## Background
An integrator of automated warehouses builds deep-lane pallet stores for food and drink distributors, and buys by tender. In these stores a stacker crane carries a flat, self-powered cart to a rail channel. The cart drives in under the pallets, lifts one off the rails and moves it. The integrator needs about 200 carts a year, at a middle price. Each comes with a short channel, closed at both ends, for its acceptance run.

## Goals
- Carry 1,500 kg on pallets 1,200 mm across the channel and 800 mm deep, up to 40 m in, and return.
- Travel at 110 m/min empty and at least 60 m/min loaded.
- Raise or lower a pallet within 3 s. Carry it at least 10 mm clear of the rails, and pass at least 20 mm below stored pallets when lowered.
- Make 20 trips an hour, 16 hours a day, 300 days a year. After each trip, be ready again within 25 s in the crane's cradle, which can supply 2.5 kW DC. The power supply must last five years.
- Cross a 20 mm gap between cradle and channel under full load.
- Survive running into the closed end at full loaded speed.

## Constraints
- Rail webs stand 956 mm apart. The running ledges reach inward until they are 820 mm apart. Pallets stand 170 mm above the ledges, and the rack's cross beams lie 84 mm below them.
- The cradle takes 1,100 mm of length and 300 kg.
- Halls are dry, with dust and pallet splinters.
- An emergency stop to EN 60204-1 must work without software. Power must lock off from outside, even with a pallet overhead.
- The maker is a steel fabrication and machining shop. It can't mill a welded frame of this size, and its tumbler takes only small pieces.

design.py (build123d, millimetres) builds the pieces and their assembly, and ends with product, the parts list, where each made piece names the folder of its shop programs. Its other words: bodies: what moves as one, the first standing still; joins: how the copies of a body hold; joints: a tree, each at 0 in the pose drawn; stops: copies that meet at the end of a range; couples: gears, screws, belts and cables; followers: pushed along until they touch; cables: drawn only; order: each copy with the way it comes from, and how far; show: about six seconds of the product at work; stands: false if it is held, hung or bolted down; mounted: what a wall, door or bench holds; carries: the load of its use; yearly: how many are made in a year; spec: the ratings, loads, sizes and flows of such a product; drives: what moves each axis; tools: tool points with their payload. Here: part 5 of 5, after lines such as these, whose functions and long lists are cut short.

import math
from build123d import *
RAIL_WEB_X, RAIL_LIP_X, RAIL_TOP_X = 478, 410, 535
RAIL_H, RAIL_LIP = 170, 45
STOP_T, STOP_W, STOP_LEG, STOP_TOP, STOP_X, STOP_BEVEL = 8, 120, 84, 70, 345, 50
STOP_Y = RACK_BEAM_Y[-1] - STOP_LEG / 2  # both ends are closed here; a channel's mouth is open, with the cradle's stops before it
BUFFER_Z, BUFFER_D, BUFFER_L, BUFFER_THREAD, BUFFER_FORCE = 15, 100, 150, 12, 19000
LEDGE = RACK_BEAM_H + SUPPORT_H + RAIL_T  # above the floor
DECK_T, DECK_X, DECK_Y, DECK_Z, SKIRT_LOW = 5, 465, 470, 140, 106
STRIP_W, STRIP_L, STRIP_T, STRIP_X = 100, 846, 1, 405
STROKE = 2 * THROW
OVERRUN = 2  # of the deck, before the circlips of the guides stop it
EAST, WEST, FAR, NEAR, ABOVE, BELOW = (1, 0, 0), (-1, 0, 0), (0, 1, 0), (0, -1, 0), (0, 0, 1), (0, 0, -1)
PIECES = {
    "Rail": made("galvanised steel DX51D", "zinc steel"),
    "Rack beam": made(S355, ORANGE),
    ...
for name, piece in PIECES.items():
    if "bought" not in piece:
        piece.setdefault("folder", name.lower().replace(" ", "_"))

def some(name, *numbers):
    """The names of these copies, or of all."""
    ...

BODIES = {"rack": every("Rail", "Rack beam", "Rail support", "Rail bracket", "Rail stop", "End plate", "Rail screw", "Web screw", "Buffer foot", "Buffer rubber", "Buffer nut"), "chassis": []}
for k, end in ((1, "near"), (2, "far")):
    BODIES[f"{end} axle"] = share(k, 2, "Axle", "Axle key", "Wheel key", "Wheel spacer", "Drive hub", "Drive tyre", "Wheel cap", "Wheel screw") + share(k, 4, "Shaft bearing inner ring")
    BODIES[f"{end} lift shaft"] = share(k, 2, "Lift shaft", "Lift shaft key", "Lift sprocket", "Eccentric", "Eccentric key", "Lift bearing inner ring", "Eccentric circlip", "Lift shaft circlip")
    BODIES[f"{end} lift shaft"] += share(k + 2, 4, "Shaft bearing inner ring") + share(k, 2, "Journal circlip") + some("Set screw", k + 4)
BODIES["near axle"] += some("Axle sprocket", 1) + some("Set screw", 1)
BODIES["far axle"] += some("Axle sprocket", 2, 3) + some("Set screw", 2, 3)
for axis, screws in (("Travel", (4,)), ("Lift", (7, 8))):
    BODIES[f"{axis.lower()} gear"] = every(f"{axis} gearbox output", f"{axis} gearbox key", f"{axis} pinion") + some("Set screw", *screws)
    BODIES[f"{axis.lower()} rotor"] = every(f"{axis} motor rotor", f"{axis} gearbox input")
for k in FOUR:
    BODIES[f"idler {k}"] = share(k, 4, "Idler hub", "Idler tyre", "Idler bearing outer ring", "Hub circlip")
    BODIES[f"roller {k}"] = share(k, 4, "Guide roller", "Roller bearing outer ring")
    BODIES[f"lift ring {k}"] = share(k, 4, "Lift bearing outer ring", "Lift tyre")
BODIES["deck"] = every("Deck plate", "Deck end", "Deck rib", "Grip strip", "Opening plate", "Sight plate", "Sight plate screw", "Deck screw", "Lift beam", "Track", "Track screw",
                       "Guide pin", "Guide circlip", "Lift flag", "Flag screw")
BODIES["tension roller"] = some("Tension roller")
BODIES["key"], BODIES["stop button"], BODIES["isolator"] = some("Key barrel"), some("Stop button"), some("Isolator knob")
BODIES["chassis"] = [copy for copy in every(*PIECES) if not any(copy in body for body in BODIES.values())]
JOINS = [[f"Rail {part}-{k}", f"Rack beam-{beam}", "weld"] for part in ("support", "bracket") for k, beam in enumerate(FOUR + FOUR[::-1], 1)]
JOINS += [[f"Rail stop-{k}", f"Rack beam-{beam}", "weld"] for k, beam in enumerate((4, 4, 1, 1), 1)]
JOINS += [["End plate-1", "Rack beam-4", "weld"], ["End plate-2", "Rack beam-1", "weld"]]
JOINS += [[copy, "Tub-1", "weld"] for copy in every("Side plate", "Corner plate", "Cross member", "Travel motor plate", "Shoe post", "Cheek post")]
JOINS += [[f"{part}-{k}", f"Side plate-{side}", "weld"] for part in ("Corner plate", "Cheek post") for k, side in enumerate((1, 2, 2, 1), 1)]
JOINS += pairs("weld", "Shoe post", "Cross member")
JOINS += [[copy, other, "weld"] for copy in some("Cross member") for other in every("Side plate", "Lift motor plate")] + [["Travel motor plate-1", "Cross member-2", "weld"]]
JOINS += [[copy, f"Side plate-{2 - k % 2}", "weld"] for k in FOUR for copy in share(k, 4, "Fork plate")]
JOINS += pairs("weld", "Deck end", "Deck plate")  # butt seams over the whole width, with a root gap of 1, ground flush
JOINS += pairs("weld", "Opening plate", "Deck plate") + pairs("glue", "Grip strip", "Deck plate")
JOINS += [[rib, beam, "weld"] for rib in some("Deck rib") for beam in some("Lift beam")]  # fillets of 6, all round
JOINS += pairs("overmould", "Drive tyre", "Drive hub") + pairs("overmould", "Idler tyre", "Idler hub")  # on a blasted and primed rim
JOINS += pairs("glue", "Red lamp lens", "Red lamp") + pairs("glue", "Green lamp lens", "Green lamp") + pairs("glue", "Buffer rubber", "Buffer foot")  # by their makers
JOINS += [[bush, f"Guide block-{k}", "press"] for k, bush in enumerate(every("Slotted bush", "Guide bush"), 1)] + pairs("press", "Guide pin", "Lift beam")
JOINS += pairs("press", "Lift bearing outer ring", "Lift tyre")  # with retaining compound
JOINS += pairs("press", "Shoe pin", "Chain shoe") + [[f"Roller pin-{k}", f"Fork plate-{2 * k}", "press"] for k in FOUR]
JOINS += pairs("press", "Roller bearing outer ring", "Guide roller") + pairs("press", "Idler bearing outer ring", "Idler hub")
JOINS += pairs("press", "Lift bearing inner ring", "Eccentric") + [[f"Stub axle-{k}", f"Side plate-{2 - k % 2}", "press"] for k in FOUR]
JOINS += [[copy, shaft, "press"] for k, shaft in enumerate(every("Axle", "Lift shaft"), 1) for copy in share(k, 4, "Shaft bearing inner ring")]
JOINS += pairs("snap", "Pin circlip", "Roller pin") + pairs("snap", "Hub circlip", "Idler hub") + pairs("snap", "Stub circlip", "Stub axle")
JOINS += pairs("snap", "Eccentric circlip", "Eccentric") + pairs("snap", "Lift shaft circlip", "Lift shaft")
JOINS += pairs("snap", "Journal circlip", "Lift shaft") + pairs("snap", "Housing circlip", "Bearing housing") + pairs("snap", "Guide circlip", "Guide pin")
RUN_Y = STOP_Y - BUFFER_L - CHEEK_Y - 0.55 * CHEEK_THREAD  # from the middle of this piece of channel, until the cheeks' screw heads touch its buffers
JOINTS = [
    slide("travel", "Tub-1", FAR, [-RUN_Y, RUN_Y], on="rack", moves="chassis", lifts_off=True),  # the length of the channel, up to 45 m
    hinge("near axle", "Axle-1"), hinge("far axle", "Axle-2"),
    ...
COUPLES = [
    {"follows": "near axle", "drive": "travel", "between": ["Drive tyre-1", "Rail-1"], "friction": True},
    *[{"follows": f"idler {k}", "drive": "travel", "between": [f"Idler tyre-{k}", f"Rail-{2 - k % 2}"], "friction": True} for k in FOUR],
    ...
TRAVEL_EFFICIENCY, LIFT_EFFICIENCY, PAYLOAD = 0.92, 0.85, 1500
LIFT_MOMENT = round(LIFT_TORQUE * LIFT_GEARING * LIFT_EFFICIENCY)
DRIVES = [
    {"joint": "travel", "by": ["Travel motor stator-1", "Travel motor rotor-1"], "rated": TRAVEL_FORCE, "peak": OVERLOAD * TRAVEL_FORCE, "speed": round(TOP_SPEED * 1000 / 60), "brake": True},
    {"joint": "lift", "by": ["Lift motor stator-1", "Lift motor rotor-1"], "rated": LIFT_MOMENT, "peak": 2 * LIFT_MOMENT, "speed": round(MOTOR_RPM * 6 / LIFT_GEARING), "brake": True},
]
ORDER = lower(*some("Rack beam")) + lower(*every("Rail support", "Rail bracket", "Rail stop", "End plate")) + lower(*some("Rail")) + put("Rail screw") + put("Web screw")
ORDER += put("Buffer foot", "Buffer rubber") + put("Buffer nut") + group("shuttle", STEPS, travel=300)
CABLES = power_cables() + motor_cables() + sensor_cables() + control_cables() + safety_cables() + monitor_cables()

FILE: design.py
product = {
    "name": "Automatic",
    "yearly": 200,
    "pieces": PIECES,
    "bodies": BODIES,
    "joins": JOINS,
    "joints": JOINTS,
    "stops": [{"joint": "travel", "at": RUN_Y, "between": ["Cheek screw-4", "Buffer rubber-1"]}, {"joint": "travel", "at": -RUN_Y, "between": ["Cheek screw-2", "Buffer rubber-3"]},
              {"joint": "deck", "at": STROKE + OVERRUN, "between": ["Guide circlip-3", "Guide bush-1"]}],
    "couples": COUPLES,
    "followers": [{"joint": "deck", "between": ["Track-1", "Lift tyre-1"], "toward": -1}],
    "drives": DRIVES,
    "tools": [{"on": "Deck plate-1", "at": [0, 0, LEDGE + DECK_Z + STRIP_T], "payload_kg": PAYLOAD}],
    "carries": [{"on": some("Grip strip"), "newtons": round(PAYLOAD * 9.81)}],
    "cables": CABLES,
    "order": ORDER,
    "show": [{"move": {"travel": -450}, "seconds": 1}, {"move": {"lift": 180}, "seconds": 2}, {"move": {"travel": 450}, "seconds": 1.5},
             {"move": {"lift": 0}, "seconds": 2}, {"move": {"travel": 0}, "seconds": 1}],
    "stands": False,
    "mounted": some("Rack beam"),  # they hang in the uprights of the rack, which are left out
    "spec": {"grams": 250000 + 90000,
             "volts": 48, "watts": 1750,
             # A stored pallet, half of it on its middle board, between two brackets; a buffer's blow.
             "loads": [{"on": "Rail-1", "newtons": round(PAYLOAD * 9.81 / 4), "way": list(BELOW), "at": [(RAIL_WEB_X + RAIL_TOP_X) / 2, 0, LEDGE + RAIL_H]},
                       {"on": "Rail stop-1", "newtons": BUFFER_FORCE, "way": list(FAR), "at": [STOP_X, STOP_Y, LEDGE + BUFFER_Z]}],
             "work": [{"drive": "lift", "by": "motor", "out": "deck", "travel": STROKE, "newtons": round(PAYLOAD * 9.81), "rated": LIFT_MOMENT * 1000}]},
}
